Subject: powered elbow orthosis for treatment rooms

We fit out physiotherapy rooms for a regional hospital group. They need a powered elbow orthosis on a floor stand: it holds the upper arm and forearm, and slowly bends and straightens the elbow after injury or surgery. We expect to take about 10 a year.

It should work from 0 to 120 degrees of flexion at 30 degrees a second, carrying a forearm and hand of 2 kg centred about 200 mm from the elbow. Stiff joints need up to 10 N m for short spells; more than 15 N m must never reach the patient. Plan for eight half-hour sessions a day. The therapist sets both end angles, the speed and the force, and the patient must not change them by accident. The patient must be able to stop it at any moment. If the power fails the arm must not drop, and staff must be able to free it without tools.

Patients sit. With the upper arm hanging, within 15 degrees of upright, the elbow is 550 to 680 mm above the floor; with the upper arm level it is at about 950 mm. Upper arms measure up to 310 mm round. The whole set rolls between rooms, so keep it under 28 kg and its base within a circle of 1.05 m. It must not tip with an arm strapped in, however it is set.

The rooms are dry and heated. Each has a 12 V medical supply with a locking 5.5 x 2.5 mm plug; stay within 20 W of continuous draw. We take the installed set through IEC 60601-1 ourselves.

This is a mid-priced product: cost counts, but after safety. We assume a general machine shop that also does sheet metal, welding and assembly, with outside suppliers for castings, mouldings, printed parts, textiles, springs, finishing and electronics.

# The design

**What the elbow asks of the drive**

The hardest case is an elbow axis lying level, with the forearm held straight out. The cuff's middle is 204 mm out along the lever and the forearm lies 45 mm beside it, so the patient's part is 2 x 9.81 x 0.209 = 4.1 N m. Lever, shaft, wheel and cuff weigh an estimated 0.85 kg; even if all of that sat at the cuff it would add 1.7 N m. I rate the axis at 6 N m and 30 degrees a second, or 5 rpm, with 10 N m at the current limit. The upper-arm cuff, 126 mm from the shaft, then takes 10 / 0.126 = 79 N of reaction.

**Hanging it from behind the shoulder**

A column under the elbow would be simplest, but the lever and cuff sweep a radius of at least 289 mm and would strike it when the upper arm hangs and the elbow is straight. So the column stands 485 mm from the elbow, behind the shoulder, and a thin boom runs along the upper arm. The drive sits on one side of the elbow only. A yoke with a second bearing would be stiffer, but its bow would have to span the thickest arm and stand round the patient's elbow.

Both arm tubes are 12 mm outside. The lever, in stainless with a 2.5 mm wall, has a section modulus of 150 mm3, so 10 N m gives 67 MPa.

**Holding the arm without a brake**

A planetary gearmotor alone can be driven backwards and would need a brake. I put a one-start worm after a bought 12 V motor with a 7:1 gearhead. At module 1.25 on a 15 mm pitch diameter the lead angle is 4.8 degrees. Greased bronze on steel rests at a friction of 0.10 or more, which is 5.7 degrees, so the arm stays put.

The price is efficiency, about 42 per cent. With 56 teeth the motor unit must give 6 / (56 x 0.42) = 0.26 N m; it is rated for 0.3. Its 330 rpm unloaded cannot swing the arm faster than 330 x 6 / 56 = 35 degrees a second.

An acetal wheel is tempting. But the wheel has no throat, so only about 6 mm of its 12 mm face bear. The tooth force is 6 / 0.0351 = 171 N, and the root sees 171 / (6 x 1.25 x 0.416) = 55 MPa, over twice what acetal bears in fatigue. Phosphor bronze bears about 160 MPa, against 91 at the peak. The wheel is turned and hobbed; the worm is hardened, so the wheel beds in and the worm does not.

**Letting go before something breaks**

A worm that holds also traps. Six disc springs squeeze the wheel's web between the shaft's flange and a steel ring: 2 x 0.1 x 2,760 N x 21.7 mm = 12 N m. Above that the arm slips, and 12 / 0.28 = 43 N at the lever's end moves it by hand. The straps open by hook and loop.

Limit switches open 2 degrees beyond each end of the range, and a steel pin meets a lug at 4.5 degrees. The angle sensor sits on the output shaft, after worm and clutch, so neither slip nor backlash misleads it.

**A gear case for ten sets a year**

No mould pays at this number, and the ribs and tunnels would take long milling. Both halves are sintered in PA12, and their seats are reamed and milled. Two bronze bushes 26 mm apart carry the shaft. With the axis upright the overhung 5.8 N m loads each with 5.8 / 0.026 = 220 N. Tooth and cuff forces at the peak add up to about 270 N, in all some 3 MPa on 12 x 13 mm. The bushes are bonded in with the case shut round the shaft, which lines them up. A 6900 ball bearing takes the worm's thrust, 285 N at the peak.

**Cuffs that grip a tube**

The inner shells have the section of a roof gutter: a trough with a rolled bead along one edge, which wraps the tube. They are formed hot from 2 mm PVC. The forearm cuff slides and turns until a slit aluminium clamp with a wing screw holds it.

In the upper-arm cuff PVC alone is too soft for the reaction, which acts 56 mm above the tube. A 2 mm steel strip, 86 mm wide, lines that trough. At the rated 48 N its floor, 51 mm below the force, sees about 48 x 51 / 52 = 47 MPa across the rivet holes, and it bends about a seventieth as far as the same strip in PVC.

**Boom, tilt and stand**

The boom is weakest at the cuff screws, where a 5 mm hole runs through both walls and leaves about 65 mm3. Straight out, the forearm gives 20 N x 0.38 m = 7.6 N m there, and machine and upper arm about 5 more: some 200 MPa. Annealed stainless would be at its proof stress, so this tube is tempered 42CrMo4 with a 3 mm wall, plated.

The boom tilts at the shoulder from level to 80 degrees down in steps of 20, on a 6 mm plunger at a radius of 28 mm. With an arm in it the joint carries about 25 N m, so the pin sees 890 N, or 32 MPa in shear. A disc spring on the pivot adds friction, an estimated 13 N m against the empty boom's 8.6, so the boom does not fall when the plunger is pulled. The head also rolls 90 degrees about the boom, from under the arm to its outer side.

A sprung riser gives 262 mm of height and is held by a collar with a clamping lever. Five solid 32 mm steel legs put the weight low, on castors at a radius of 450 mm. At 390 mm about 40 N sideways at cuff height would tip the stand in its worst setting; the longer legs, 1.9 kg heavier, raise that to about 57 N.

**Wiring and the patient's hand control**

The pendant has a latching stop button that breaks the 12 V line itself, a start button and four dials under a screwed-on guard. One 1.5 m cable joins it to the controller under the upper arm. Each dial is read so that a broken core gives 0 V, which no dial can, and the processor refuses to run. Without the processor the bridge still limits current, and each switch still blocks its own direction. Nothing electrical runs along the moving lever.

**Putting it together, and getting back in**

The stand is built first. Motor, bell and worm go into the housing as one unit, then the shaft with its preset clutch; the cover closes with seven M4 screws. Switches and sensor follow underneath, and their cover turns in slots to trim both switches. Boom, cuffs and controller come last. The controller's cover lifts off for the fuse with no lead on it, and the lever comes off with one nut and one pinch screw.

**Check against the brief**

- Ten a year: met; no piece needs an injection mould or a stamping die. Price: not costed; to be worked out before release.
- 0 to 120 degrees, 2 kg: met by calculation, 5.8 N m against 6. 30 degrees a second: not shown under load. The winding's 1.6 V at 1.0 A leaves 35 x 10.4 / 12 = 30, before bridge and leads take their share; the loaded speed must be worked out, and a faster winding chosen if it falls short.
- 10 N m at the peak: at the shaft the 1.6 A limit only just gives it, at the estimated 42 per cent, so the torque must be measured and the limit set to suit; missed where the drive also lifts a level forearm, as about 4 N m of it are left for the stiff joint. All 10 would take 15.8 N m, past the allowed 15, so a question to the buyer: do 10 N m with the axis upright suffice? Never over 15 N m: the clutch is set to 12, and a sinking lever's weight adds up to 1.7, so it may drift to 13.3 at most; its drift is to be tested, and the setting lowered if need be.
- Eight sessions a day: motor torque met; wear of the wheel and of the motor's brushes to be tested.
- Settings guarded, patient's stop, release without tools: met. Holding without power: met at rest by calculation, 5.7 degrees against 4.8. Power lost in motion, and a run-in wheel, are to be tested; if the arm creeps, the motor needs a brake.
- Elbow height: met, about 510 to 760 mm with the boom 80 degrees down and 890 to 1,110 mm with it level, at any roll.
- Upper arm: met, up to 350 mm round.
- Mass: about 27 kg, before the new boom and gas spring are added; to be weighed against the 28. Base: 1,047 mm with every castor trailing outward; that spares only 3 mm, so the castors must be measured.
- Supply: met; the inlet fits, and the draw is about 13 W at rated load. At the current limit it is briefly 20.4 W.
- Tipping with an arm in: an estimated 66 N m of restoring moment is left at worst; to be tested.
- IEC 60601-1: to be tested.

Weak spots that must go: about 57 N sideways at cuff height can still tip the stand in its worst setting, which the assessment may not allow. The base has no room for longer legs; if the assessment wants more, the stand must be strapped to the chair. It is no grab rail either, since 100 N on the forearm cuff adds 38 N m at the boom's screw holes, in all about 780 MPa, which can bend the tube for good. The boom must be 16 mm outside: some 190 mm3 at the holes, so 270 MPa. The two tubes come within 9 mm of each other at a straight elbow, 7 mm at the switch, with no guard. The boom must also stand 20 mm further off, which leaves a finger 25 mm; a longer worm must take the motor out of its way, and gear case, boom clamp and upper-arm cuff follow. Pivot friction bears the boom but not the patient's arm, so the therapist must support the arm while tilting. A gas spring must bear 17 N m of the level boom, halfway from empty to loaded, so friction holds both; its pull at other tilts is to be worked out.

Still missing from the model below:

- New boom set 20 mm further off, longer worm, gear case, boom clamp and upper-arm cuff to suit, gas spring: no release without them.
- The buyer's answer on stiff joints: no release without it either.

design.py (build123d, millimetres) builds the pieces and their assembly, and ends with product, the parts list, where each made piece names the folder of its shop programs. Its other words: bodies: what moves as one, the first standing still; joins: how the copies of a body hold; joints: a tree, each at 0 in the pose drawn; after: joints that move first; holds_by: the pair that keeps a setting, or hand, or load; loose: taken away before the rest moves; stops: copies that meet at the end of a range; couples: gears, screws, belts and cables; followers: pushed along until they touch; springs: their two ends; cables: drawn only; order: each copy with the way it comes from, and how far; show: about six seconds of the product at work; comes_out: pulls right out; carries: the load of its use; yearly: how many are made in a year; spec: the ratings, loads, sizes and flows of such a product; turn: leaves its place by turning; drives: what moves each axis; tools: tool points with their payload. Part 1 of 4:

FILE: design.py
"""Powered elbow orthosis: a worm gearmotor swings the forearm cuff against the upper-arm cuff, on the boom of a floor stand."""

from functools import cache
from math import acos, asin, cos, degrees, pi, radians, sin, tan

from build123d import *
from build123d.topology import SkipClean


# ---- Pose and axes
HEAD_HEIGHT, HEAD_ROLL = 1020, 38  # the elbow axis on the gear case's parting; the head is rolled about the boom
FLEXION, FULL_FLEXION = 79, 120
SWITCH_OVER, OVERTRAVEL = 2, 4.5  # degrees beyond each end of the range: the limit switch opens, the stop pin meets
CASE_TURN = -15  # gear case against the fixed tube
RATED_NM, PEAK_NM, SPEED, PAYLOAD = 6, 10, 30, 2

CLEAR = {3: 3.4, 4: 4.5, 5: 5.5, 6: 6.6, 8: 9}  # ISO 273 clearance holes

# ---- Tubes
TUBE_D, TUBE_Z, TUBE_CHAMFER = 12, 32, 0.6
BOOM_WALL, LEVER_WALL = 3, 2.5
BOOM_Y, BOOM_FROM, BOOM_TO = -21, -376, 58
END_BOLT_X, CASE_SCREW_X, CUFF_SCREWS_X = 52, -66, (-110, -176)
END_FLAT_FROM, END_FLAT_Z = 45, 4.4  # seat of the end bolt's washer
SADDLE_FROM, SADDLE_TO, SADDLE_W, SADDLE_H, SADDLE_TOP, SADDLE_R = -186, -100, 15, 4, -8, 10
CUFF_WASHER_T = 1.2  # DIN 6796 M5: its cone keeps the saddle tight as the PVC settles; it is drawn flat
LEVER_FROM, LEVER_TO = 14, 280
SQUARE, HUB_D, HUB_FLATS, HUB_BROACH_D = 7, 16, 10, 7.2
HUB_SPIGOT_R = TUBE_D / 2 - LEVER_WALL - 0.15
HUB_SKIN = [(HUB_D / 2 - 0.5, -12), (HUB_D / 2, -11.5), (HUB_D / 2, 7), (TUBE_D / 2, 11), (TUBE_D / 2, LEVER_FROM), (HUB_SPIGOT_R, LEVER_FROM), (HUB_SPIGOT_R, 25.5),
            (HUB_SPIGOT_R - 0.5, 26)]
HUB_FLATS_TO = 9
HUB_SLIT, PINCH_Z, PINCH_SEAT, PINCH_SEAT_D = 1, -7.5, 6, 8  # an M4 screw draws the slit tail onto the shaft's square

# ---- Worm stage
# The worm's hardened thread beds into the bronze wheel, whose teeth are helical and have no throat
MODULE, TEETH, WORM_D, PRESSURE, BACKLASH = 1.25, 56, 15, 20, 0.15
LEAD_ANGLE = degrees(asin(MODULE / WORM_D))  # under 5 degrees: the worm holds the arm without power
LEAD = pi * MODULE / cos(radians(LEAD_ANGLE))
WHEEL_D = TEETH * MODULE / cos(radians(LEAD_ANGLE))
CENTRES = (WHEEL_D + WORM_D) / 2
WORM_TIP, WORM_ROOT = WORM_D / 2 + MODULE, WORM_D / 2 - 1.25 * MODULE
WORM_HALF, WORM_NECK_R, WORM_NECK_TO, WORM_BODY_R, WORM_NOSE_D, WORM_NOSE = 11, 5.75, 19, 6.25, 8, -31
PIN_GRIP = 0.02
WORM_GAP = LEAD / 2 + BACKLASH - 2.5 * MODULE * tan(radians(PRESSURE))  # width of the groove's floor
WHEEL_HALF, WHEEL_WEB, WHEEL_RECESS_R, WHEEL_PILOT, PILOT_CHAMFER = 6, 2, 25.5, 36, 0.6
# Slip clutch: six disc springs of 460 N squeeze the wheel's greased web between flange and ring. Their screws are set until it slips at
# 2 faces x 0.1 x 2760 N x 21.7 mm = 12 N m, so a spasm breaks no tooth, and 45 N at the lever's end moves the arm without power.
WHEEL_SCREWS, WHEEL_SCREW_R, WHEEL_RING, DISC_SPRING_H = 6, 14.5, 3, 0.7
STOP_D, STOP_R, STOP_L, STOP_ANGLE = 6, 21, 8, 0
STOP_LUG, STOP_SEAT_R = (15, 12, 4), 3.5

# ---- Output shaft and its bushes
SHAFT_D, JOURNAL_R, FLANGE_R, COLLAR_D, END_PLAY = 12, 5.96, 25, 16, 0.4
SHAFT_FOOT, SHAFT_STEP, PILOT_TOP, SHAFT_COLLAR, SHAFT_TOP = -27, -21, WHEEL_WEB - 0.4, 7, 45
SQUARE_FROM, SQUARE_TO = TUBE_Z - HUB_FLATS / 2, TUBE_Z + HUB_FLATS / 2 - 0.5
CAM_SEAT_D, CAM_FLAT, CAM_SCREW_Z = 10, 4, -24
PILOT_R = WHEEL_PILOT / 2 - 0.05
SHAFT_LOWER = [(CAM_SEAT_D / 2 - 0.5, SHAFT_FOOT), (CAM_SEAT_D / 2, SHAFT_FOOT + 0.5), (CAM_SEAT_D / 2, SHAFT_STEP), (JOURNAL_R - 0.5, SHAFT_STEP),
               (JOURNAL_R, SHAFT_STEP + 0.5), (JOURNAL_R, -WHEEL_HALF), (FLANGE_R - 0.4, -WHEEL_HALF), (FLANGE_R, -WHEEL_HALF + 0.4)]
SHAFT_UPPER = [(FLANGE_R, -WHEEL_WEB - 0.4), (FLANGE_R - 0.4, -WHEEL_WEB), (PILOT_R, -WHEEL_WEB), (PILOT_R, PILOT_TOP - 0.4), (PILOT_R - 0.4, PILOT_TOP),
               (COLLAR_D / 2, PILOT_TOP), (COLLAR_D / 2, SHAFT_COLLAR - 0.5), (COLLAR_D / 2 - 0.5, SHAFT_COLLAR), (JOURNAL_R, SHAFT_COLLAR), (JOURNAL_R, SQUARE_FROM - 1),
               (JOURNAL_R - 0.4, SQUARE_FROM), (4.7, SQUARE_FROM), (4.7, SQUARE_TO - 0.5), (4.2, SQUARE_TO), (3, SQUARE_TO), (3, SHAFT_TOP - 0.7), (2.3, SHAFT_TOP)]
RELIEF_D, RELIEF_W, SQUARE_PLAY = 4.6, 2, 0.06
# Each half of the case is reamed and milled in one setting; the bushes are bonded in with the case screwed shut round the shaft, which lines them up.
GLUE_PLAY, SEAT_PLAY, SEAL_CORD, SEAL_GROOVE_D, SEAL_GROOVE_W = 0.2, 0.04, 1.5, 14.3, 2.1
BUSH_D, BUSH_L, BUSH_FLANGE = 16, 13, 1.5
BUSH_R = (BUSH_D - SEAT_PLAY) / 2
BUSH_SKIN = [(10, 0), (10, BUSH_FLANGE), (BUSH_R, BUSH_FLANGE), (BUSH_R, BUSH_L - 0.5), (BUSH_R - 0.5, BUSH_L)]

# ---- Gear case: x from the worm to the wheel, y along the worm, z = 0 at the parting
RIM = [(-56, 46.5), (-71, 25.5), (-70, -30), (-74, -40), (-74, -62), (-15, -62), (-15, -85), (9.5, -82), (8, -48), (15, -47), (30, -42), (57, -20), (61, -3), (54, 8),
       (27, 44), (18, 46.5)]
RIM_ROUND, COVER_RIM, HOUSING_RIM, RIM_LIP = 2.5, 3, 4, 1.2
DRUM_R, CHAMBER_R, DECK_Z, CEILING_Z, FLOOR_Z, BELLY_Z = 40, 37.3, 11.5, SHAFT_COLLAR + END_PLAY + BUSH_FLANGE, -11, -14
DECK = [(-CENTRES, 24), (-29, 24), (-22, 32), (0, 0), (0, -35), (-CENTRES, -39)]
TUNNEL_R, TUNNEL_ROOM_R, TUNNEL_FROM = 12.5, 9.6, -44
RING_R, RING_W, RING_Z, CONE_R, CONE_Z, BOSS_R, BOSS_Z = 26, 2.5, 13.5, 21, 15, 11, 24  # the boss ends 1 mm under the lever's hub
RIBS = [(171, 49), (118, 41), (62, 41), (32, 47), (-9, 50), (-62, 41), (216, 50)]  # angle, reach
RIB_W, RIB_Z = 1.6, 13
TUNNEL_RIB, TUNNEL_RIB_Z, GATE_AT, GATE_R, GATE_Z = (-56.5, -54.9, -32, 3), 8, (-15, -14), 2.5, 15
SCREW_R, SCREW_BOSS_R, SCREW_BOSS_Z, INSERT_BOSS_Z = 46, 5.5, 6, -9
RIM_SCREWS = [*[(SCREW_R * cos(radians(a)), SCREW_R * sin(radians(a))) for a in (-62, 0, 62, 118)], (-64.5, 22), (-63, -14)]
WING_SCREW, WING_Z, WING_BELLY = (-9, -69), 29, -11
WING = [(-46, -49), (-6, -47), (-3, -77), (-46, -84)]
WING_STEP, WING_STEP_Z = [(-46, -42.5), (2, -37), (3, -55), (-46, -55)], 17
WING_SCOOP, WING_SEAT_Z, LABEL, LABEL_DEPTH = (-13.5, 2, -90, -60), 24.5, (-43, -20, -77, -62), 0.5
WING_TUB = [(-20, -49), (8, -49), (9, -81.5), (-15, -84.5), (-15, -62), (-20, -62)]
NECK, NECK_Z = [(-66, -39), (2.5, -37), (3, -56), (-66, -56)], 8
SLEEVES = [(-57.5, 10.5), (48.5, -16.5)]  # the gearmotor's spare mounting holes; the sleeves also dowel the halves
SLEEVE_D, SLEEVE_BORE, SLEEVE_BOSS_R, MOUNT_Z = 8, 5.5, (9, 6.5), 12
SLEEVE_R = (SLEEVE_D - SEAT_PLAY) / 2
SLEEVE_SKIN = [(SLEEVE_R - 0.5, INSERT_BOSS_Z), (SLEEVE_R, INSERT_BOSS_Z + 0.5), (SLEEVE_R, MOUNT_Z - 1), (4.75, MOUNT_Z - 1), (4.75, MOUNT_Z)]
POST_D, POST_BORE, POST_TOP, POST_BOSS_R = 9, 6.5, 27.5, (6.5, 8.5)
POST_FOOT, POST_FOOT_R, POST_SHORT = -16.5, (9.5, 8.5), 0.2  # seats of the large washers; the posts end short of them, so the screws squeeze the case
POST_R = (POST_D - SEAT_PLAY) / 2
POST_SKIN = [(POST_R - 0.4, POST_FOOT + POST_SHORT), (POST_R, POST_FOOT + POST_SHORT + 0.4), (POST_R, MOUNT_Z), (6, MOUNT_Z), (6, POST_TOP)]
CUP_Y, CUP_NOSE, CUP_L, CUP_R, CUP_SEAT_D, CUP_DEPTH, CUP_BORE, CUP_ROUND = 16.5, 8, 25, 12.5, 16, 18, WORM_NOSE_D + 0.1, 5
CUP_NOSE_R = (CUP_SEAT_D - SEAT_PLAY) / 2
CUP_SKIN = [(CUP_NOSE_R - 0.5, 0), (CUP_NOSE_R, 0.5), (CUP_NOSE_R, CUP_NOSE), (CUP_R - 1, CUP_NOSE), (CUP_R, CUP_NOSE + 1), (CUP_R, CUP_L)]
HOOD_R, HOOD_FROM, HOOD_TO, COLLAR_HOOD_R, COLLAR_HOOD_FROM = 29, -49.5, -62, 17.5, -41
LEAD_WELL, LEAD_WELL_Z, LEAD_WAY, LEAD_WAY_Z = (-20, 5.5, -64.5, -53), -9, (-3, 5.5), -6.5
RED_LEAD_AT, MOTOR_LEADS_AT, LEAD_SLOT_W = (-9, -57.5), (-9, -62), 4.5
PRINT_PLAY, LEAD_IN = 0.2, 0.4

# ---- Motor and end bell: z from the tip of the bell's nose toward the tail
NOSE_Y, MOTOR_R, COLLAR_R, COLLAR_L, NECK_SEAT_R, BELL_FACE, BELL_BACK = -44, 26, 15, 4, 13, 8, 17
NECK_R = NECK_SEAT_R - SEAT_PLAY / 2
BELL_SKIN = [(COLLAR_R - 0.5, 0), (COLLAR_R, 0.5), (COLLAR_R, BELL_FACE), (MOTOR_R - 0.5, BELL_FACE), (MOTOR_R, BELL_FACE + 0.5), (MOTOR_R, BELL_BACK - 0.5),
             (MOTOR_R - 0.5, BELL_BACK)]
BEARING_Z, BEARING_D, BEARING_BORE, BEARING_W = 1.5, 22, 10, 6  # ISO 15 size 6900
BELL_BORE = [(9.5, 0), (9.5, BEARING_Z), (BEARING_D / 2, BEARING_Z), (BEARING_D / 2, BELL_BACK - 0.5), (BEARING_D / 2 + 0.5, BELL_BACK)]
BELL_SCREW_R, BELL_BOSS_R, BELL_WALL, CLOCK_R, CLOCK_D, CLOCK_L, CLOCK_OUT = 21.5, 4.5, 4, 20, 3, 8, 3
MOTOR_SCREW_R, MOTOR_SCREW_Z, MOTOR_PILOT_L, GEARHEAD_TO, CAN_TO, TAIL_END = 20, 12.5, 2, 37, 76, 79  # 52 mm planetary gearhead: four M4 on 40, pilot 22
MOTOR_SHAFT_D, TANG, TANG_L, TANG_PLAY = 8, 3, 4.5, 0.1
SPACER_L, SPACER_BORE = BELL_BACK - MOTOR_PILOT_L - BEARING_Z - BEARING_W - 0.1, 19
CLIP_GROOVE_D, CLIP_GROOVE_W, CLIP_T, CLIP_MOUTH = 8, 1.05, 1, 7  # DIN 6799 size 8
WORM_SHOULDER, WORM_END = BEARING_Z - NOSE_Y, BELL_BACK - MOTOR_PILOT_L - 0.5 - NOSE_Y
CLIP_FROM = WORM_SHOULDER + BEARING_W + 0.1
WORM_FRONT = [(WORM_NOSE_D / 2 - 0.5, WORM_NOSE), (WORM_NOSE_D / 2, WORM_NOSE + 0.5), (WORM_NOSE_D / 2, -WORM_HALF), (WORM_ROOT, -WORM_HALF), (WORM_TIP, -WORM_HALF + 1.5)]
WORM_BACK = [(WORM_TIP, WORM_HALF - 1.5), (WORM_BODY_R, WORM_HALF), (WORM_BODY_R, WORM_SHOULDER), (BEARING_BORE / 2, WORM_SHOULDER), (BEARING_BORE / 2, WORM_END - 0.5),
             (BEARING_BORE / 2 - 0.5, WORM_END)]

# ---- Angle sensor and limit switches under the gear case
SENSOR_TURN, POD_R, POD_WALL, POD_SEAT, POD_FLOOR, POD_EAR_R = -30, 29, 2, -20, -40, 34
# The pod is turned on the slots in its ears until the angle sensor shows both switches opening equally far ahead of their stops, 2.5 +- 1 degrees.
# The lugs' seats and the finger's flanks are milled, so each switch keeps 0.4 mm of its stroke or more with the pin on its lug.
POD_EARS, POD_TRIM = (90, 210, 330), 3
PCB, SENSOR_BOARD_R, SENSOR_BOARD_TOP, SENSOR_SCREW_R, SENSOR_SOCKET_Y = 1.6, 25, -33.5, 20, -18
CAM_R, CAM_END, MAGNET_D, MAGNET_H = 8, -31, 6, 2.5
FINGER_W, FINGER_FROM, FINGER_TO, FINGER_LOW, FINGER_TOP = 4, 9, 16.3, -32.4, -27.5
SWITCH_BODY, SWITCH_PINS = (6.5, 13.3, 5.3), (-5.08, 0, 5.08)  # sealed long-stroke microswitch, D2HW size
SWITCH_R, SWITCH_FACE, SWITCH_OPENS, SWITCH_STROKE = 14.5, 2.3, 0.8, 2.1  # face, opening point and stroke from the plunger's free tip

# ---- Bracket and controller
SHEET, BEND_R = 2, 2
PLATE_Z, WEB_Y, FLANGE_Z, FLANGE_Y = -30, -31, TUBE_Z + SADDLE_TOP - SADDLE_H, -13.5
WEB_FROM, WEB_TO, PLATE_NEAR = -227, -96, -112
LUGS, LUG_Y, LUG_SLOTS, LUG_SLOT_Y, SHELF_Y = ((-195, -128), (-110, -43)), -131, (-183, -140, -98, -55), -125.5, -80
BOX = (-225, -101, -110, -37)  # the controller's cover: x from, x to, y from, y to
BOX_TOP, BOX_WALL = 2, 2
GLAND_AT, INLET_AT, GLAND_HOLE, INLET_HOLE = (-117, -94), (-212, -75), 16.3, 12.3  # in the bracket, so that no lead hangs on the cover; EN 62444 M16 and M12
DRIVER_AT, DRIVER_SIZE, DRIVER_HOLES, STANDOFF_L = (-167, -64.5), (64, 48), (56, 40), 8
BOX_SCREWS = [(-220, -105), (-140, -105), (-118, -42)]
SENSOR_PLUG_AT, PENDANT_PLUG_X, SUPPLY_PLUG_AT, POWER_PLUG_Y = (-12, 19), -10, (-27, -10), 8  # on the driver board
PENDANT_POLES = [(k - 2.5) * 3.81 for k in range(6)]  # MC 3.81
PH_HEADER, PLUG_POLES = 6.3, (-2.54, 2.54)  # JST PH, upright; MSTB 5.08
CLIP_AT, CLIP_STANDOFF_L, CLIP_W, CLIP_WALL, MOTOR_CABLE_D, SENSOR_CABLE_D = (-110, -60.5), 12, 8, 1, 6, 4  # two P-clips under one screw
CLIP_REACH, CLIP_Z = 3 + CLIP_WALL, PLATE_Z + CLIP_STANDOFF_L
MOTOR_CABLE_AT = (CLIP_AT[1] + CLIP_REACH + MOTOR_CABLE_D / 2, CLIP_Z + CLIP_WALL + MOTOR_CABLE_D / 2)  # y, z
SENSOR_CABLE_AT = (CLIP_AT[1] - CLIP_REACH - SENSOR_CABLE_D / 2, CLIP_Z + 3 * CLIP_WALL + SENSOR_CABLE_D / 2)

# ---- Cuffs. A course is the middle line of a formed strip, seen along its tube: a outward, z up from the tube's axis.
# The shells are formed hot from flat PVC to the gutter's section
# Both troughs have a straight back, and take an adult's arm
SHELL, FABRIC, PILE, FOAM, YARN = 2, 2, 1, 5, 0.7
BEAD_R = (TUBE_D + SHELL) / 2  # the open bead is curled round a piece of the tube, and slides on it until it is clamped
FORE_FROM, FORE_TO, FORE_TOP_FROM, FORE_TOP_TO, FORE_RIVET_XS, FORE_STRAP_X = 119, 289, 119, 275, (143, 245), 199
UPPER_FROM, UPPER_TO, UPPER_TOP_FROM, UPPER_OUTER_SHIFT, UPPER_RIVETS, UPPER_STRAP_X = -233, -48, -212, 4, (-176, -66), -126
STRAP_W, BAND_W, BAND_PILE_W, STUDS, BEAD_NOTCH, CORNER_NOTCH = 38, 76, 52, 17.5, -74, -56
RIVET_D, RIVET_HOLE = 4, 4.2
# A steel strip lies in the upper-arm trough, from round the bead to the top rivets, and leads the drive's reaction into the saddle:
# 48 N at the rated torque, 56 mm above the tube. Band and pad cover it
BACKING_T, BACKING_TRIM, PAD_OVER = 2, 9, (2, 10)
UPPER_ROLL, ROLL_SLOT_W = 45, 6  # the upper-arm cuff turns so far toward the shaft on two slots in its bead
GRIP_W, GRIP_PLAY, GRIP_SLIT, GRIP_TONGUE, GRIP_EAR, GRIP_LOW, GRIP_SCREW_Z, GRIP_SEAT_D, GRIP_ROUND = 32, 0.06, 1.5, 4, 10, -17, -11, 16, 4.5  # the forearm cuff's clamp, under its strap

# ---- Stand
STAND_X, LEG_TURN, LEGS, LEG_Z = -485, 13, 5, 102  # the column stands behind the patient's shoulder
LEG_D, LEG_SPIGOT_D, LEG_FROM, LEG_TO, CASTOR_R, CASTOR_SEAT, CASTOR_TRAIL = 32, 25, 19, 464, 450, 14, 24  # solid bar, which keeps the stand's weight low
LEG_SKIN = [(LEG_SPIGOT_D / 2 - 1, LEG_FROM), (LEG_SPIGOT_D / 2 - 0.05, LEG_FROM + 1), (LEG_SPIGOT_D / 2 - 0.05, 47.5), (LEG_D / 2 - 1, 47.5), (LEG_D / 2, 48.5),
            (LEG_D / 2, LEG_TO - 3), (LEG_D / 2 - 3, LEG_TO)]
STAND_HUB_SKIN = [(45, 75), (47, 77), (47, 127), (42, 132), (35, 132), (35, 164), (34, 165)]
STAND_HUB_SEAT, LEG_SCREW_R, POLE_SCREW_Z = 129, 34, 149
POLE_D, POLE_WALL, POLE_TO, COLUMN_D, COLUMN_WALL, COLUMN_FROM, COLUMN_TO = 50, 3, 251, 40, 3, 119, 763
COLLAR_FROM, COLLAR_TO, COLLAR_HOLES, COLLAR_HOLE_R, COLLAR_HOLE = 230, 280, 12, 27, (5, 7)
COLLAR_SKIN = [(33, COLLAR_FROM), (35, COLLAR_FROM + 2), (35, COLLAR_TO - 1), (34, COLLAR_TO)]
COLLAR_SCREW_ZS, SCREW_SIDE = (241, 263), 225
# The riser telescopes in the column on a spring that bears the head's weight; 190 mm of it stay inside at full height
RISER_D, RISER_WALL, RISER_FROM, RISER_RISE = 28, 3, 510, 60
LOCK_R, LOCK_FROM, LOCK_TO, LOCK_SCREW_Z, LOCK_SLIT, LOCK_CUT_Z, LOCK_CUT_Y, LOCK_WEB_X = 28, 733, 800, 747, 3, 766, -6, 17
LOCK_SKIN = [(LOCK_R - 2, LOCK_FROM), (LOCK_R, LOCK_FROM + 2), (LOCK_R, LOCK_TO - 1), (LOCK_R - 1, LOCK_TO)]
LOCK_LEVER_X, LOCK_LEVER_Z, LOCK_SEAT, LOCK_SEAT_D, LOCK_WASHER_T = -20.5, 784, 11, 19, 1.6
SPRING_D, SPRING_WIRE, SPRING_FREE, SPRING_COILS = 32, 2, 830, 55
GUIDE_R, GUIDE_SPIGOT_R = COLUMN_D / 2 - COLUMN_WALL - 0.2, RISER_D / 2 - RISER_WALL - 0.2
GUIDE_SKIN = [(GUIDE_R - 1, -20), (GUIDE_R, -19), (GUIDE_R, 0), (GUIDE_SPIGOT_R, 0), (GUIDE_SPIGOT_R, 15), (GUIDE_SPIGOT_R - 1, 16)]
GUIDE_PIN_D, GUIDE_PIN_L, GUIDE_PIN_Z = 4, 32, 8
GUIDE_PIN_HOLE, RISER_PIN_ZS = GUIDE_PIN_D - PIN_GRIP, (RISER_FROM + GUIDE_PIN_Z, COLUMN_TO - RISER_RISE - GUIDE_PIN_D / 2)  # the upper pin meets the lock collar
# The boom arm reaches from the riser to the patient's shoulder, where the boom tilts; about the column's axis, at the boom's height
ARM_BLOCK, ARM_H, ARM_T, ARM_REACH, ARM_NOSE, ARM_SOCKET, ARM_SET_ZS = 50, 60, 18, 145, 30, 10, (-19, -1)
CLAMP_D, CLAMP_T, PIVOT_D, PIVOT_PLAY, PIVOT_CHAMFER, PIVOT_WASHER_T = 70, 20, 20, 0.06, 0.6, 2.5
# A disc spring on the pivot's neck draws the clamp against the arm, so friction bears the boom while the plunger is out
PIVOT_NECK_D, PIVOT_NECK_CHAMFER, PIVOT_SHORT, PIVOT_SPRING_H = 16, 0.3, 0.5, 2
TILT_STEP, TILT_STEPS, INDEX_R, INDEX_D, INDEX_HOLE, INDEX_STROKE = 20, 4, 28, 6, (6.1, 6.5), 6  # a spring plunger holds the boom level, or up to 80 degrees down
TILT_STOP_R, TILT_STOP_D, TILT_STOP_L, TILT_STOP_OUT, TILT_GROOVE_W, TILT_GROOVE_DEPTH = 20, 5, 12, 3.5, 6, 4
CAP_GAP, CAP_W, CAP_T, CAP_H, CAP_SCREW_X, CAP_SCREW_Z = 1, 50, 12, 32, 17, 10.5
# With the cap eased the head rolls from under the arm to its outer side; a pin in the cap's slot ends the roll and keeps the tube from sliding out
FULL_ROLL, ROLL_PIN_D, ROLL_PIN_L, ROLL_PIN_OUT, CAP_SLOT = 90, 4, 16, 11, (17.9, 5)
SHELF_T, SHELF, SHELF_SCREWS = 5, (-170, 22, 7, 52), ((-12, 17), (12, 17))

# ---- Hand pendant: the patient holds it; between sessions it lies on two pegs on the shelf
STOP_BOX, STOP_BOX_AT, STOP_WALL, PEG_XS, PEG_D, PEG_L = (150, 62, 44), (-105, 38), 3, (-50, 20), 5, 12
STOP_BUTTON_AT, START_BUTTON_AT, PANEL_Z = (46, 0), (16, 0), 18
SETTINGS = {"extension end": (-14, 15), "flexion end": (-14, -15), "speed": (-46, 15), "force": (-46, -15)}
DIAL_SWEEP, DIAL_TICKS, DIAL_R, TICK = 300, 13, 12, (3, 0.8, 0.5)  # on the two end dials a tick is 10 degrees at the elbow
GUARD_SPAN, GUARD_WALL, GUARD_POST_AT, GUARD_POST_R, GUARD_POST_Z = (-64, 3), 2, (-30, 0), 4.5, 23  # the therapist screws a hood over the dials once they are set


def polar(r, angle):
    return r * cos(radians(angle)), r * sin(radians(angle))


HEAD = Pos(0, 0, HEAD_HEIGHT) * Rot(HEAD_ROLL, 0, 0)
CASE = HEAD * Rot(0, 0, CASE_TURN)
ARM = HEAD * Rot(0, 0, FLEXION)
POD = HEAD * Rot(0, 0, SENSOR_TURN)
WORM_AXIS = CASE * Pos(-CENTRES, 0, 0) * Rot(90, 0, 0)
MOTOR = WORM_AXIS * Pos(0, 0, -NOSE_Y)
BOOM = HEAD * Pos(0, BOOM_Y, TUBE_Z)
LEVER = ARM * Pos(0, 0, TUBE_Z)
BOOM_OFFSET, TILT_X, ARM_TOP = ARM_BLOCK / 2 + CLAMP_T + CAP_GAP / 2, STAND_X + ARM_REACH, ARM_H / 2
STAND = Pos(STAND_X, BOOM.position.Y + BOOM_OFFSET, 0)
CARRIER = STAND * Pos(0, 0, BOOM.position.Z)
RISER_TO = BOOM.position.Z + ARM_SOCKET
CLAMP = CARRIER * Pos(ARM_REACH, -BOOM_OFFSET, 0) * Rot(90, 0, 0)
CAP = CLAMP * Rot(180, 0, 0)
STOP = CARRIER * Pos(*STOP_BOX_AT, ARM_TOP + SHELF_T)
ROLL_PIN = Plane(Pos(TILT_X, 0, 0) * Rot(90 - FULL_ROLL / 2, 0, 0))
POSTS = [tuple((Rot(0, 0, -CASE_TURN) * Pos(x, BOOM_Y)).position)[:2] for x in (END_BOLT_X, CASE_SCREW_X)]
TUNNEL = Plane((-CENTRES, 0, 0), (1, 0, 0), (0, 1, 0))
POD_IN_CASE = SENSOR_TURN - CASE_TURN
LOW, HIGH = (Align.CENTER, Align.CENTER, Align.MIN), (Align.CENTER, Align.CENTER, Align.MAX)


# ---- Sketch helpers
def half_section(skin, bore=0):
    """Half of a turned piece: its skin as (r, z) with z rising, and a bore as a radius or as a second such list."""
    inner = bore if isinstance(bore, list) else [(bore, skin[0][1]), (bore, skin[-1][1])]
    if inner[-1][1] < skin[-1][1]:
        inner = [*inner, (0, skin[-1][1])]
    if inner[0][1] > skin[0][1]:
        inner = [(0, skin[0][1]), *inner]
    with BuildSketch(Plane.XZ) as section:
        Polygon(*skin, *inner[::-1], align=None)
    return section.sketch


def eased(radius, z0, z1, chamfer=LEAD_IN):
    """A through bore with a lead-in at both mouths."""
    return [(radius + chamfer, z0), (radius, z0 + chamfer), (radius, z1 - chamfer), (radius + chamfer, z1)]


def outline(corners, radius, z=0):
    """A polygon with rounded corners, its normal up."""
    area = sum(a[0] * b[1] - b[0] * a[1] for a, b in zip(corners, corners[1:] + corners[:1]))
    with BuildSketch(Plane.XY.offset(z)) as plan:
        Polygon(*(corners if area > 0 else corners[::-1]), align=None)
        if radius:
            fillet(plan.vertices(), radius)
    return plan.sketch


def oblong(x0, x1, y0, y1, radius=0, z=0):
    return outline([(x0, y0), (x1, y0), (x1, y1), (x0, y1)], radius, z)


def discs(places, radius, z=0, plane=Plane.XY):
    with BuildSketch(plane.offset(z)) as plan:
        with Locations(*places):
            Circle(radius)
    return plan.sketch


def disc(radius, z=0, plane=Plane.XY):
    return discs([(0, 0)], radius, z, plane)


def annulus(outer, inner, z=0, plane=Plane.XY):
    with BuildSketch(plane.offset(z)) as plan:
        Circle(outer)
        Circle(inner, mode=Mode.SUBTRACT)
    return plan.sketch


def hexagon(flats, z=0):
    with BuildSketch(Plane.XY.offset(z)) as plan:
        RegularPolygon(flats / 2, 6, major_radius=False)
    return plan.sketch


def half_round(radius, y, side):
    """The upper (side 1) or lower half of a circle about the worm's axis."""
    with BuildSketch(TUNNEL.offset(y)) as plan:
        Circle(radius)
        Rectangle(2 * radius, radius, align=(Align.CENTER, Align.MAX if side > 0 else Align.MIN), mode=Mode.INTERSECT)
    return plan.sketch


def radial(angle, z):
    """A plane whose normal points away from the z axis."""
    return Plane((0, 0, z), (0, 0, 1), (*polar(1, angle), 0))


def drill_point(d, depth):
    """Half section of a blind hole that ends in a 118 degree point, down from z = 0."""
    return [(0, 0), (d / 2, 0), (d / 2, -depth), (0, -depth - d / 2 / tan(radians(59)))]


def blind_hole(d, depth, tap=0, tap_depth=0):
    with BuildPart() as hole:
        with BuildSketch(Plane.XZ):
            Polygon(*drill_point(d, depth), align=None)
        revolve(axis=Axis.Z)
        if tap:
            Cylinder(tap / 2, tap_depth, align=HIGH)
    return hole.part


# ---- Courses of formed strips: lists of (a, z, heading, length, turn), where a left turn is positive
def ahead(leg, s=None):
    a, z, heading, length, turn = leg
    s = length if s is None else s
    swing = turn * s / length
    chord = s if not turn else 2 * length / radians(turn) * sin(radians(swing) / 2)
    da, dz = polar(chord, heading + swing / 2)
    return a + da, z + dz, heading + swing


def course(start, *moves):
    """From a point and heading, or on from another course: a number is a straight, a pair is a radius and an angle."""
    legs, here = (list(start), ahead(start[-1])) if isinstance(start, list) else ([], start)
    for move in moves:
        length, turn = (move[0] * radians(abs(move[1])), move[1]) if isinstance(move, tuple) else (move, 0)
        if legs and not turn and not legs[-1][4]:
            legs[-1] = (*legs[-1][:3], legs[-1][3] + length, 0)
        else:
            legs.append((*here, length, turn))
        here = ahead(legs[-1])
    return legs


def run(legs):
    return sum(leg[3] for leg in legs)


def station(legs, s):
    """Point and heading at s along the course."""
    for leg in legs:
        if s <= leg[3] + 1e-9:
            break
        s -= leg[3]
    return ahead(leg, s)


def stretch(legs, s0, s1=None):
    """The part of a course from s0 to s1."""
    s1, out, s = run(legs) if s1 is None else s1, [], 0
    for leg in legs:
        low, high = max(s0 - s, 0), min(s1 - s, leg[3])
        if high - low > 1e-6:
            out.append((*ahead(leg, low), high - low, leg[4] * (high - low) / leg[3]))
        s += leg[3]
    return out


def beside(legs, gap):
    """The parallel course on the right: outside the trough."""
    return [(a + gap * sin(radians(h)), z - gap * cos(radians(h)), h, length + gap * radians(turn), turn) for a, z, h, length, turn in legs]


def moves_of(legs):
    return [(length / radians(abs(turn)), turn) if turn else length for *_, length, turn in legs]


def landing(legs, first, second, target):
    """Goes on by a straight, the bend `first`, a straight and a bend of radius `second` to where the target begins, and along it."""
    heading = ahead(legs[-1])[2]
    last = (second, (target[0][2] - heading - first[1]) % 360)
    a, z, _ = ahead(course(ahead(legs[-1]), first, last)[-1])
    da, dz = target[0][0] - a, target[0][1] - z
    (ua, uz), (va, vz) = polar(1, heading), polar(1, heading + first[1])
    cross = ua * vz - uz * va
    return course(legs, (da * vz - dz * va) / cross, first, (ua * dz - uz * da) / cross, last, *moves_of(target))


def leading_to(legs, *moves):
    """A course that makes these moves and then follows the given one."""
    back = course((*legs[0][:2], legs[0][2] + 180), *[(m[0], -m[1]) if isinstance(m, tuple) else m for m in moves[::-1]])
    a, z, heading = ahead(back[-1])
    return course((a, z, heading - 180), *moves, *moves_of(legs))


def strip_section(legs, thickness, x):
    """The section of a formed strip, in the plane across its tube at x."""
    with BuildSketch(Plane((x, 0, 0), (0, -1, 0), (-1, 0, 0))) as section:
        with BuildLine():
            sides = [beside(legs, side * thickness / 2) for side in (1, -1)]
            for leg in sides[0] + sides[1]:
                if leg[4]:
                    ThreePointArc(leg[:2], ahead(leg, leg[3] / 2)[:2], ahead(leg)[:2])
                else:
                    Line(leg[:2], ahead(leg)[:2])
            Line(sides[0][0][:2], sides[1][0][:2])
            Line(ahead(sides[0][-1])[:2], ahead(sides[1][-1])[:2])
        make_face()
    return section.sketch


def tangent(legs, s, x=0):
    """The plane that touches a strip at s: its x runs along the course, its y along the tube, its normal points into the trough."""
    a, z, h = station(legs, s)
    return Plane((x, -a, z), (0, -cos(radians(h)), sin(radians(h))), (0, sin(radians(h)), cos(radians(h))))


def corner_waste(legs, s, x, ds, dx, radius):
    """What is trimmed off to round the corner at (s, x); ds and dx point into the strip."""
    middle = s + ds * radius / 3
    with BuildSketch(tangent(legs, middle, x)) as waste:
        with Locations((s - middle, 0)):
            with Locations((ds * (radius / 2 - 1), dx * (radius / 2 - 1))):
                Rectangle(radius + 2, radius + 2)
            with Locations((ds * radius, dx * radius)):
                Circle(radius + 0.1, mode=Mode.SUBTRACT)
    return waste.sketch


def strip(legs, thickness, panels, corners=(), holes=(), slots=(), tapers=()):
    """panels and slots: (s0, s1, x0, x1); corners: (s, x, ds, dx, radius); rivet holes: (s, x); tapers of a straight: (s0, s1, x at s0, x at s1)."""
    return dict(legs=legs, thickness=thickness, panels=panels, corners=list(corners), holes=list(holes), slots=list(slots), tapers=list(tapers))


def taper_waste(s0, s1, x0, x1):
    return [(s0, x0), (s1, x1), (s1, 2 * x0 - x1), (s0, 2 * x0 - x1)]


def both_corners(s, x0, x1, ds, radius):
    return [(s, x0, ds, 1, radius), (s, x1, ds, -1, radius)]


def formed(legs, thickness, panels, corners, holes, slots, tapers):
    with BuildPart() as piece:
        for s0, s1, x0, x1 in panels:
            extrude(strip_section(stretch(legs, s0, s1), thickness, x0), x1 - x0, dir=(1, 0, 0))
        for s0, s1, x0, x1 in slots:
            extrude(strip_section(stretch(legs, s0, s1), thickness + 0.4, x0), x1 - x0, dir=(1, 0, 0), mode=Mode.SUBTRACT)
        for taper in tapers:
            with BuildSketch(tangent(legs, taper[0])):
                add(outline([(s - taper[0], x) for s, x in taper_waste(*taper)], 0))
            extrude(amount=thickness, both=True, mode=Mode.SUBTRACT)
        for corner in corners:
            extrude(corner_waste(legs, *corner), thickness / 2 + corner[4] / 3, both=True, mode=Mode.SUBTRACT)
        for s, x in holes:
            extrude(disc(RIVET_HOLE / 2, plane=tangent(legs, s, x)), thickness / 2 + 0.9, both=True, mode=Mode.SUBTRACT)
    return piece.part


def about(x, half):
    return x - half, x + half


def trough_panels(legs, back, start, low, top):
    """Panels and tapers of a shell from `start` on, which narrows over the straight leg `back` from the ends `low` to the ends `top`."""
    s0, s1 = run(legs[:back]), run(legs[:back + 1])
    return [(start, s1, *low), (s1, run(legs), *top)], [(s0, s1, x0, x1) for x0, x1 in zip(low, top) if x0 != x1]


# Forearm cuff: bead, web, ridge, trough, back and the flat that takes the rivets; its mouth is 85 mm wide
FORE_BACK, FORE_TOP, FORE_TOP_RIVET, FORE_WEB, FORE_TRIM = 28, 19, 8.5, 10, 4
FORE = course((BEAD_R, 0, -90), (BEAD_R, -270), 2, (5, 78), FORE_WEB, (5, -88), 22, (60, 28), 2, (24, 89), FORE_BACK, (23, 38), FORE_TOP)
FORE_OUTER = stretch(beside(FORE[3:], SHELL), 0, run(beside(FORE[3:], SHELL)) - FORE_TRIM)
FORE_MIDDLE = (FORE_FROM + FORE_TO) / 2
FORE_STUD_XS, FORE_ANCHOR_XS, FORE_WEB_XS = about(FORE_STRAP_X, STUDS), about(FORE_STRAP_X, 10), about(FORE_MIDDLE, 55)
FORE_WEB_S, FORE_TOP_S = run(FORE[:3]) + FORE_WEB / 2, run(FORE[:-1]) + FORE_TOP_RIVET
GRIP_WINDOW_S, GRIP_WINDOW = run(FORE[:2]) + FORE[2][3] / 2, about(FORE_STRAP_X, GRIP_W / 2 + 0.5)
FORE_PANELS, FORE_TAPERS = trough_panels(FORE, 9, GRIP_WINDOW_S, (FORE_FROM, FORE_TO), (FORE_TOP_FROM, FORE_TOP_TO))
FORE_OUTER_PANELS, FORE_OUTER_TAPERS = trough_panels(FORE_OUTER, 6, 0, (FORE_FROM, FORE_TO), (FORE_TOP_FROM, FORE_TOP_TO))
TAB_LAP, TAB_ROOT, TAB_FLAP, TAB_BORDER = 10, (172, 225), (146, 214), 4
TAB_ON_SHELL = beside(FORE[-2:], 1.5 * SHELL + FABRIC / 2)
TAB = course(stretch(TAB_ON_SHELL, TAB_ON_SHELL[0][3] - TAB_LAP), (28, 33), 17, (23, 42), 7)
TAB_PILE_RUN = beside(TAB, (FABRIC + PILE) / 2)
TAB_PILE = stretch(TAB_PILE_RUN, TAB_BORDER, run(TAB_PILE_RUN) - TAB_BORDER)
STRAP_BEND, PAD_SPAN, PAD_FOLD, PAD_LIP = 14, (156, 228), 3, 24
FORE_STRAP = landing(beside(TAB[1:4], FABRIC + PILE), (STRAP_BEND, 85), 12, leading_to(beside(FORE[1:4], -(SHELL + FABRIC) / 2), 10))
PAD_RUN = beside(FORE_STRAP, -FABRIC)
PAD_UNDER = stretch(PAD_RUN, run(PAD_RUN[:3]) - 2.5, run(PAD_RUN[:5]) + 10)
STRAP_PAD = leading_to(PAD_UNDER, 2, (STRAP_BEND - FABRIC + 2 * PAD_FOLD, -PAD_LIP), 2.5, (PAD_FOLD, -180))  # folded back over the strap, which runs through a slot in the fold

# Upper-arm cuff: bead, trough, back and the flat that takes the rivets; the outer shell ends in the gutter's rear lip.
# Its mouth is 97 mm wide, and band and strap close round arms of up to 350 mm.
UPPER_SWEEP, UPPER_BACK, UPPER_TOP, UPPER_TOP_RIVET, UPPER_FLOOR_RIVET, UPPER_TRIM, LIP, LIP_ANGLE, LIP_SHIFT = 122, 42, 26, 7.5, 15, 3, 17, 75, -5
UPPER = course((BEAD_R, 0, -90), (BEAD_R, -285), 22, (27, UPPER_SWEEP), UPPER_BACK, (24, 31), 2, (50, 16), UPPER_TOP)
UPPER_RUN = beside(UPPER[2:], SHELL)
UPPER_NESTED = stretch(UPPER_RUN, UPPER_RUN[0][3] * (LIP_ANGLE + 15) / UPPER_SWEEP, run(UPPER_RUN) - UPPER_TRIM)
UPPER_OUTER = leading_to(UPPER_NESTED, LIP, (3, LIP_ANGLE - 180), 2)
UPPER_STUD_XS, UPPER_ANCHOR_XS = about(UPPER_STRAP_X, STUDS), about(UPPER_STRAP_X, 10)
UPPER_FLOOR_S, UPPER_TOP_S = UPPER[0][3] + UPPER_FLOOR_RIVET, run(UPPER[:-1]) + UPPER_TOP_RIVET
BEAD_NOTCH_S, ROLL_SPARE = BEAD_R * radians(190), degrees(asin(2.52 / (BEAD_R - SHELL / 2)))
ROLL_SLOT = (BEAD_R * radians(90 - ROLL_SPARE), BEAD_R * radians(90 + UPPER_ROLL + ROLL_SPARE))
CORNER_S = (BEAD_R * radians(240), UPPER[0][3] + 4)
UPPER_PANELS, UPPER_TAPERS = trough_panels(UPPER, 3, CORNER_S[1], (UPPER_FROM, UPPER_TO), (UPPER_TOP_FROM, UPPER_TO))
OUTER_FROM, OUTER_TOP_FROM, OUTER_TO = (x + UPPER_OUTER_SHIFT for x in (UPPER_FROM, UPPER_TOP_FROM, UPPER_TO))
OUTER_PANELS, OUTER_TAPERS = trough_panels(UPPER_OUTER, 4, LIP - 0.5, (OUTER_FROM, OUTER_TO), (OUTER_TOP_FROM, OUTER_TO))
BAND_LAP, BAND_BORDER, HOOK_START = 4, 5, 40
BAND_ON_SHELL = beside(UPPER[-2:], 1.5 * SHELL + FABRIC / 2)
BAND = course(stretch(BAND_ON_SHELL, BAND_ON_SHELL[0][3] - BAND_LAP), (34, 116), 21, (45, 40), 8)
BAND_PILE_RUN = beside(BAND, (FABRIC + PILE) / 2)
BAND_PILE = stretch(BAND_PILE_RUN, BAND_BORDER, run(BAND_PILE_RUN) - BAND_BORDER)
HOOK_RUN = beside(BAND[2:], FABRIC + PILE)
BACKING = beside(stretch(UPPER, 0, run(UPPER) - BACKING_TRIM), -(SHELL + BACKING_T) / 2)
BACKING_SLOT = [s * BACKING[0][3] / UPPER[0][3] for s in ROLL_SLOT]
HOOK_STRAP = landing(stretch(HOOK_RUN, HOOK_START), (20, 32), 60, beside(BACKING[1:2], -(BACKING_T + FABRIC) / 2))
FOAM_PAD = beside(BACKING[2:], -(BACKING_T + FOAM) / 2)

HEM, HOOK_FOLD, FLAP_S = 2.5, 16, run(TAB[:2]) + 10
QUILT_FROM, QUILT_PITCH, QUILT_ROWS = 24, 16, 5
BAND_SEAM = [(run(BAND) - 12, BAND_W / 2 - 4), (14, BAND_W / 2 - 4), (7, BAND_W / 2 - 6), (4, BAND_PILE_W / 2 + 2.5), (7, BAND_PILE_W / 2 + 0.6), (run(BAND) - 12, BAND_PILE_W / 2 + 0.6)]
TAB_SEAM = [(3, TAB_ROOT[0] + HEM), (FLAP_S - 1, TAB_ROOT[0] + HEM), (FLAP_S + HEM, TAB_ROOT[0] - 1), (FLAP_S + HEM, TAB_FLAP[0] + 12), (FLAP_S + 5.5, TAB_FLAP[0] + 5.5),
            (FLAP_S + 12, TAB_FLAP[0] + HEM), (run(TAB) - 12, TAB_FLAP[0] + HEM), (run(TAB) - 5.5, TAB_FLAP[0] + 5.5), (run(TAB) - HEM, TAB_FLAP[0] + 12), (run(TAB) - HEM, TAB_ROOT[0])]

STRIPS = {
    "forearm_inner_shell": strip(FORE, SHELL, [*FORE_PANELS, (0, GRIP_WINDOW_S, FORE_FROM, GRIP_WINDOW[0]), (0, GRIP_WINDOW_S, GRIP_WINDOW[1], FORE_TO)],
                                 both_corners(run(FORE), FORE_TOP_FROM, FORE_TOP_TO, -1, 23),
                                 [*[(FORE_WEB_S, x) for x in FORE_WEB_XS + FORE_ANCHOR_XS], *[(FORE_TOP_S, x) for x in FORE_RIVET_XS + FORE_STUD_XS]], tapers=FORE_TAPERS),
    "forearm_outer_shell": strip(FORE_OUTER, SHELL, FORE_OUTER_PANELS, both_corners(run(FORE_OUTER), FORE_TOP_FROM, FORE_TOP_TO, -1, 24),
                                 [*[(FORE_WEB / 2, x) for x in FORE_WEB_XS + FORE_ANCHOR_XS],
                                  *[(run(FORE_OUTER[:-1]) + FORE_TOP_RIVET, x) for x in FORE_RIVET_XS + FORE_STUD_XS]], tapers=FORE_OUTER_TAPERS),
    "forearm_tab": strip(TAB, FABRIC, [(0, FLAP_S, *TAB_ROOT), (FLAP_S, run(TAB), *TAB_FLAP)],
                         [*both_corners(0, *TAB_ROOT, 1, 4), (FLAP_S, TAB_FLAP[0], 1, 1, 12), *both_corners(run(TAB), *TAB_FLAP, -1, 12)],
                         [(TAB_LAP + FORE_TOP_RIVET, x) for x in FORE_STUD_XS]),
    "forearm_loop_tape": strip(TAB_PILE, PILE, [(0, run(TAB_PILE[:2]) + 14, TAB_ROOT[0] + TAB_BORDER, TAB_ROOT[1] - TAB_BORDER),
                                                (run(TAB_PILE[:2]) + 14, run(TAB_PILE), TAB_FLAP[0] + TAB_BORDER, TAB_FLAP[1] - TAB_BORDER)],
                               [(run(TAB_PILE[:2]) + 14, TAB_FLAP[0] + TAB_BORDER, 1, 1, 8),
                                *both_corners(run(TAB_PILE), TAB_FLAP[0] + TAB_BORDER, TAB_FLAP[1] - TAB_BORDER, -1, 8)],
                               [(TAB_PILE[0][3] + FORE_TOP_RIVET, x) for x in FORE_STUD_XS]),
    "forearm_strap": strip(FORE_STRAP, FABRIC, [(0, run(FORE_STRAP), *about(FORE_STRAP_X, STRAP_W / 2))], both_corners(0, *about(FORE_STRAP_X, STRAP_W / 2), 1, 15),
                           [(run(FORE_STRAP) - FORE_WEB / 2, x) for x in FORE_ANCHOR_XS]),
    "strap_pad": strip(STRAP_PAD, FABRIC, [(0, run(STRAP_PAD), *PAD_SPAN)],
                       slots=[(run(STRAP_PAD[:3]) + 1, run(STRAP_PAD[:4]) - 0.3, *about(FORE_STRAP_X, STRAP_W / 2 + 1))]),
    "upper_arm_inner_shell": strip(UPPER, SHELL, [(0, sum(ROLL_SLOT) / 2, UPPER_FROM, BEAD_NOTCH), (sum(ROLL_SLOT) / 2, BEAD_NOTCH_S, UPPER_FROM, BEAD_NOTCH),
                                                  (BEAD_NOTCH_S, CORNER_S[0], UPPER_FROM, UPPER_TO), (*CORNER_S, UPPER_FROM, CORNER_NOTCH), *UPPER_PANELS],
                                   [(run(UPPER), UPPER_TOP_FROM, -1, 1, 43), (run(UPPER), UPPER_TO, -1, -1, 24)],
                                   [*[(UPPER_FLOOR_S, x) for x in UPPER_ANCHOR_XS], *[(UPPER_TOP_S, x) for x in UPPER_RIVETS + UPPER_STUD_XS]],
                                   [(*ROLL_SLOT, *about(x, ROLL_SLOT_W / 2)) for x in CUFF_SCREWS_X], UPPER_TAPERS),

    "upper_arm_outer_shell": strip(UPPER_OUTER, SHELL, [(0, LIP - 0.5, UPPER_FROM + LIP_SHIFT, UPPER_TO + LIP_SHIFT), *OUTER_PANELS],
                                   [(run(UPPER_OUTER), OUTER_TOP_FROM, -1, 1, 38), (run(UPPER_OUTER), OUTER_TO, -1, -1, 26)],
                                   [(run(UPPER_OUTER[:-1]) + UPPER_TOP_RIVET, x) for x in UPPER_RIVETS + UPPER_STUD_XS], tapers=OUTER_TAPERS),
    "cuff_backing": strip(BACKING, BACKING_T, [(0, sum(BACKING_SLOT) / 2, SADDLE_FROM, SADDLE_TO), (sum(BACKING_SLOT) / 2, run(BACKING), SADDLE_FROM, SADDLE_TO)],
                          both_corners(run(BACKING), SADDLE_FROM, SADDLE_TO, -1, 4),
                          [*[(BACKING[0][3] + UPPER_FLOOR_RIVET, x) for x in UPPER_ANCHOR_XS], *[(run(BACKING[:-1]) + UPPER_TOP_RIVET, x) for x in UPPER_RIVETS[:1] + UPPER_STUD_XS]],
                          [(*BACKING_SLOT, *about(x, ROLL_SLOT_W / 2)) for x in CUFF_SCREWS_X]),
    "upper_arm_band": strip(BAND, FABRIC, [(0, run(BAND), *about(UPPER_STRAP_X, BAND_W / 2))],
                            [*both_corners(0, *about(UPPER_STRAP_X, BAND_W / 2), 1, 12), *both_corners(run(BAND), *about(UPPER_STRAP_X, BAND_W / 2), -1, 12)],
                            [(BAND_LAP + UPPER_TOP_RIVET, x) for x in UPPER_STUD_XS]),
    "band_loop_tape": strip(BAND_PILE, PILE, [(0, run(BAND_PILE), *about(UPPER_STRAP_X, BAND_PILE_W / 2))], [],
                            [(run(BAND_PILE_RUN[:1]) - BAND_BORDER + UPPER_TOP_RIVET, x) for x in UPPER_STUD_XS]),
    "hook_strap": strip(HOOK_STRAP, FABRIC, [(0, run(HOOK_STRAP), *about(UPPER_STRAP_X, STRAP_W / 2))], both_corners(0, *about(UPPER_STRAP_X, STRAP_W / 2), 1, 8),
                        [(run(HOOK_STRAP[:-1]) + UPPER_FLOOR_RIVET, x) for x in UPPER_ANCHOR_XS]),
    "upper_arm_pad": strip(FOAM_PAD, FOAM, [(0, run(FOAM_PAD), SADDLE_FROM - PAD_OVER[0], SADDLE_TO + PAD_OVER[1])]),
}


# ---- Cuffs and straps
def make_forearm_inner_shell():
    return formed(**STRIPS["forearm_inner_shell"])


def make_forearm_outer_shell():
    return formed(**STRIPS["forearm_outer_shell"])


def make_forearm_tab():
    return formed(**STRIPS["forearm_tab"])


def make_forearm_loop_tape():
    return formed(**STRIPS["forearm_loop_tape"])


def make_forearm_strap():
    return formed(**STRIPS["forearm_strap"])


def make_strap_pad():
    return formed(**STRIPS["strap_pad"])


def make_upper_arm_inner_shell():
    with SkipClean():  # the bead's two faces meet in the middle of its slots
        return formed(**STRIPS["upper_arm_inner_shell"])


def make_upper_arm_outer_shell():
    return formed(**STRIPS["upper_arm_outer_shell"])


def make_cuff_backing():
    with SkipClean():  # the curl's two faces meet in the middle of its slots
        return formed(**STRIPS["cuff_backing"])


def make_upper_arm_band():
    return formed(**STRIPS["upper_arm_band"])


def make_band_loop_tape():
    return formed(**STRIPS["band_loop_tape"])


def make_hook_strap():
    return formed(**STRIPS["hook_strap"])


def make_upper_arm_pad():
    return formed(**STRIPS["upper_arm_pad"])


TONGUE_A, TONGUE_Z, TONGUE_HEADING = ahead(beside(FORE[3:4], 1.5 * SHELL)[0], FORE_WEB / 2)
TONGUE = Plane((TONGUE_A, TONGUE_Z, 0), (0, 0, 1), (*polar(1, TONGUE_HEADING - 90), 0))


def clamp_profile():
    """Seen along the lever, as (a, z): a ring, two ears below it, and a tongue that leans with the cuff's web."""
    a, z, heading = ahead(beside(FORE[3:4], 1.5 * SHELL)[0], FORE_WEB - 0.5)
    top = Vector(a, z)
    back = top + Vector(*polar(GRIP_TONGUE, heading - 90))
    ring, lean = BEAD_R + SHELL / 2, tan(radians(90 - heading))
    with BuildSketch() as profile:
        Circle(ring)
        Polygon((-ring, 0), (-ring, GRIP_LOW), (GRIP_EAR, GRIP_LOW), (GRIP_EAR, back.Y - (back.X - GRIP_EAR) / lean), back, top, (top.X - top.Y * lean, 0), align=None)
        fillet([v for v in profile.vertices() if v.Y > 0 and v.X > 0 and abs(v.center().length - ring) < 0.01], GRIP_ROUND)
        fillet([v for v in profile.vertices() if abs(v.X - GRIP_EAR) < 0.01 and v.Y > GRIP_LOW + 1], 2 * GRIP_ROUND)
        fillet(profile.vertices().group_by(Axis.Y)[0], 2)
    return profile.sketch


def make_cuff_clamp():
    """Along z. A slit band round the lever tube, drawn shut by a wing screw."""
    screw = Plane((0, GRIP_SCREW_Z, 0), (0, 0, 1), (1, 0, 0))
    with BuildPart() as clamp:
        extrude(clamp_profile(), GRIP_W / 2, both=True)
        Cylinder((TUBE_D + GRIP_PLAY) / 2, GRIP_W, mode=Mode.SUBTRACT)
        Box(GRIP_SLIT, -GRIP_LOW, GRIP_W, align=(Align.CENTER, Align.MAX, Align.CENTER), mode=Mode.SUBTRACT)
        extrude(disc(CLEAR[6] / 2, plane=screw), GRIP_EAR, mode=Mode.SUBTRACT)
        extrude(disc(GRIP_SEAT_D / 2, GRIP_EAR, screw), GRIP_TONGUE, mode=Mode.SUBTRACT)
        extrude(disc(3, plane=screw), -GRIP_EAR, mode=Mode.SUBTRACT)
        extrude(discs([(x - FORE_STRAP_X, 0) for x in FORE_ANCHOR_XS], RIVET_HOLE / 2, plane=TONGUE), GRIP_TONGUE, mode=Mode.SUBTRACT)
    return clamp.part


def make_cuff_saddle():
    """Seats the bracket, and squeezes the upper-arm cuff's backing and bead onto the fixed tube."""
    with BuildPart() as saddle:
        extrude(oblong(SADDLE_FROM, SADDLE_TO, *about(0, SADDLE_W / 2), z=SADDLE_TOP), -SADDLE_H)
        extrude(disc(SADDLE_R, plane=across(SADDLE_FROM)), SADDLE_TO - SADDLE_FROM, mode=Mode.SUBTRACT)
        extrude(discs([(x, 0) for x in CUFF_SCREWS_X], CLEAR[5] / 2), SADDLE_TOP - SADDLE_H, mode=Mode.SUBTRACT)
    return saddle.part


# ---- Levers
def across(x):
    return Plane.YZ.offset(x)


def make_lever_tube():
    with BuildPart() as tube:
        extrude(annulus(TUBE_D / 2, TUBE_D / 2 - LEVER_WALL, plane=across(LEVER_FROM)), LEVER_TO - LEVER_FROM)
        chamfer(tube.faces().sort_by(Axis.X)[-1].outer_wire().edges(), TUBE_CHAMFER)
    return tube.part


def make_lever_hub():
    """Along z; the square lies along x."""
    with BuildPart() as hub:
        revolve(half_section(HUB_SKIN), Axis.Z)
        with Locations(*[(side * (HUB_FLATS / 2 + 2), 0, HUB_FLATS_TO) for side in (1, -1)]):
            Box(4, HUB_D, 30, align=HIGH, mode=Mode.SUBTRACT)
        Box(HUB_D, SQUARE, SQUARE, mode=Mode.SUBTRACT)
        extrude(disc(HUB_BROACH_D / 2, plane=Plane.YZ), HUB_D, both=True, mode=Mode.SUBTRACT)
        Box(HUB_D, HUB_SLIT, HUB_D, align=HIGH, mode=Mode.SUBTRACT)
        pinch = radial(90, PINCH_Z)
        extrude(disc(PINCH_SEAT_D / 2, PINCH_SEAT, pinch), HUB_D, mode=Mode.SUBTRACT)
        extrude(disc(CLEAR[4] / 2, plane=pinch), HUB_D, mode=Mode.SUBTRACT)
        extrude(disc(2, plane=pinch), -HUB_D, mode=Mode.SUBTRACT)
    return hub.part


def make_fixed_tube():
    with BuildPart() as tube:
        extrude(annulus(TUBE_D / 2, TUBE_D / 2 - BOOM_WALL, plane=across(BOOM_FROM)), BOOM_TO - BOOM_FROM)
        chamfer([end.outer_wire().edge() for end in tube.faces().filter_by(Axis.X)], TUBE_CHAMFER)
        extrude(discs([(END_BOLT_X, 0)], POST_BORE / 2), TUBE_D, both=True, mode=Mode.SUBTRACT)
        extrude(oblong(END_FLAT_FROM, BOOM_TO, -TUBE_D, TUBE_D, z=END_FLAT_Z), TUBE_D, mode=Mode.SUBTRACT)
        extrude(discs([(x, 0) for x in (CASE_SCREW_X, *CUFF_SCREWS_X)], 2.5), TUBE_D, both=True, mode=Mode.SUBTRACT)  # M5 through both walls
        extrude(disc((ROLL_PIN_D - PIN_GRIP) / 2, plane=ROLL_PIN), TUBE_D, both=True, mode=Mode.SUBTRACT)
    return tube.part


def make_tube_post():
    with BuildPart() as post:
        revolve(half_section(POST_SKIN, POST_BORE / 2), Axis.Z)
        extrude(discs([(0, TUBE_Z)], TUBE_D / 2, plane=Plane.YZ), TUBE_D, both=True, mode=Mode.SUBTRACT)
    return post.part


# ---- Gear case
def rib_section(angle, reach):
    with BuildSketch(Plane.XZ.rotated((0, 0, angle))) as rib:
        Polygon((BOSS_R - 1, 1), (reach, 1), (reach, COVER_RIM + 1), (min(reach - 0.5, DRUM_R + 0.5), RIB_Z - 1), (DRUM_R - 4, RIB_Z), (RING_R - 1, RIB_Z),
                (BOSS_R - 1, CONE_Z + 3), align=None)
    return rib.sketch


def drum_section(z):
    with BuildSketch(Plane.XZ) as drum:
        Rectangle(DRUM_R, abs(z), align=(Align.MIN, Align.MIN if z > 0 else Align.MAX))
        fillet(drum.vertices().group_by(Axis.X)[-1].sort_by(Axis.Y)[-1 if z > 0 else 0], 2)
    return drum.sketch


BELL_SCREWS = [(0, side * BELL_SCREW_R) for side in (1, -1)]  # one through each half
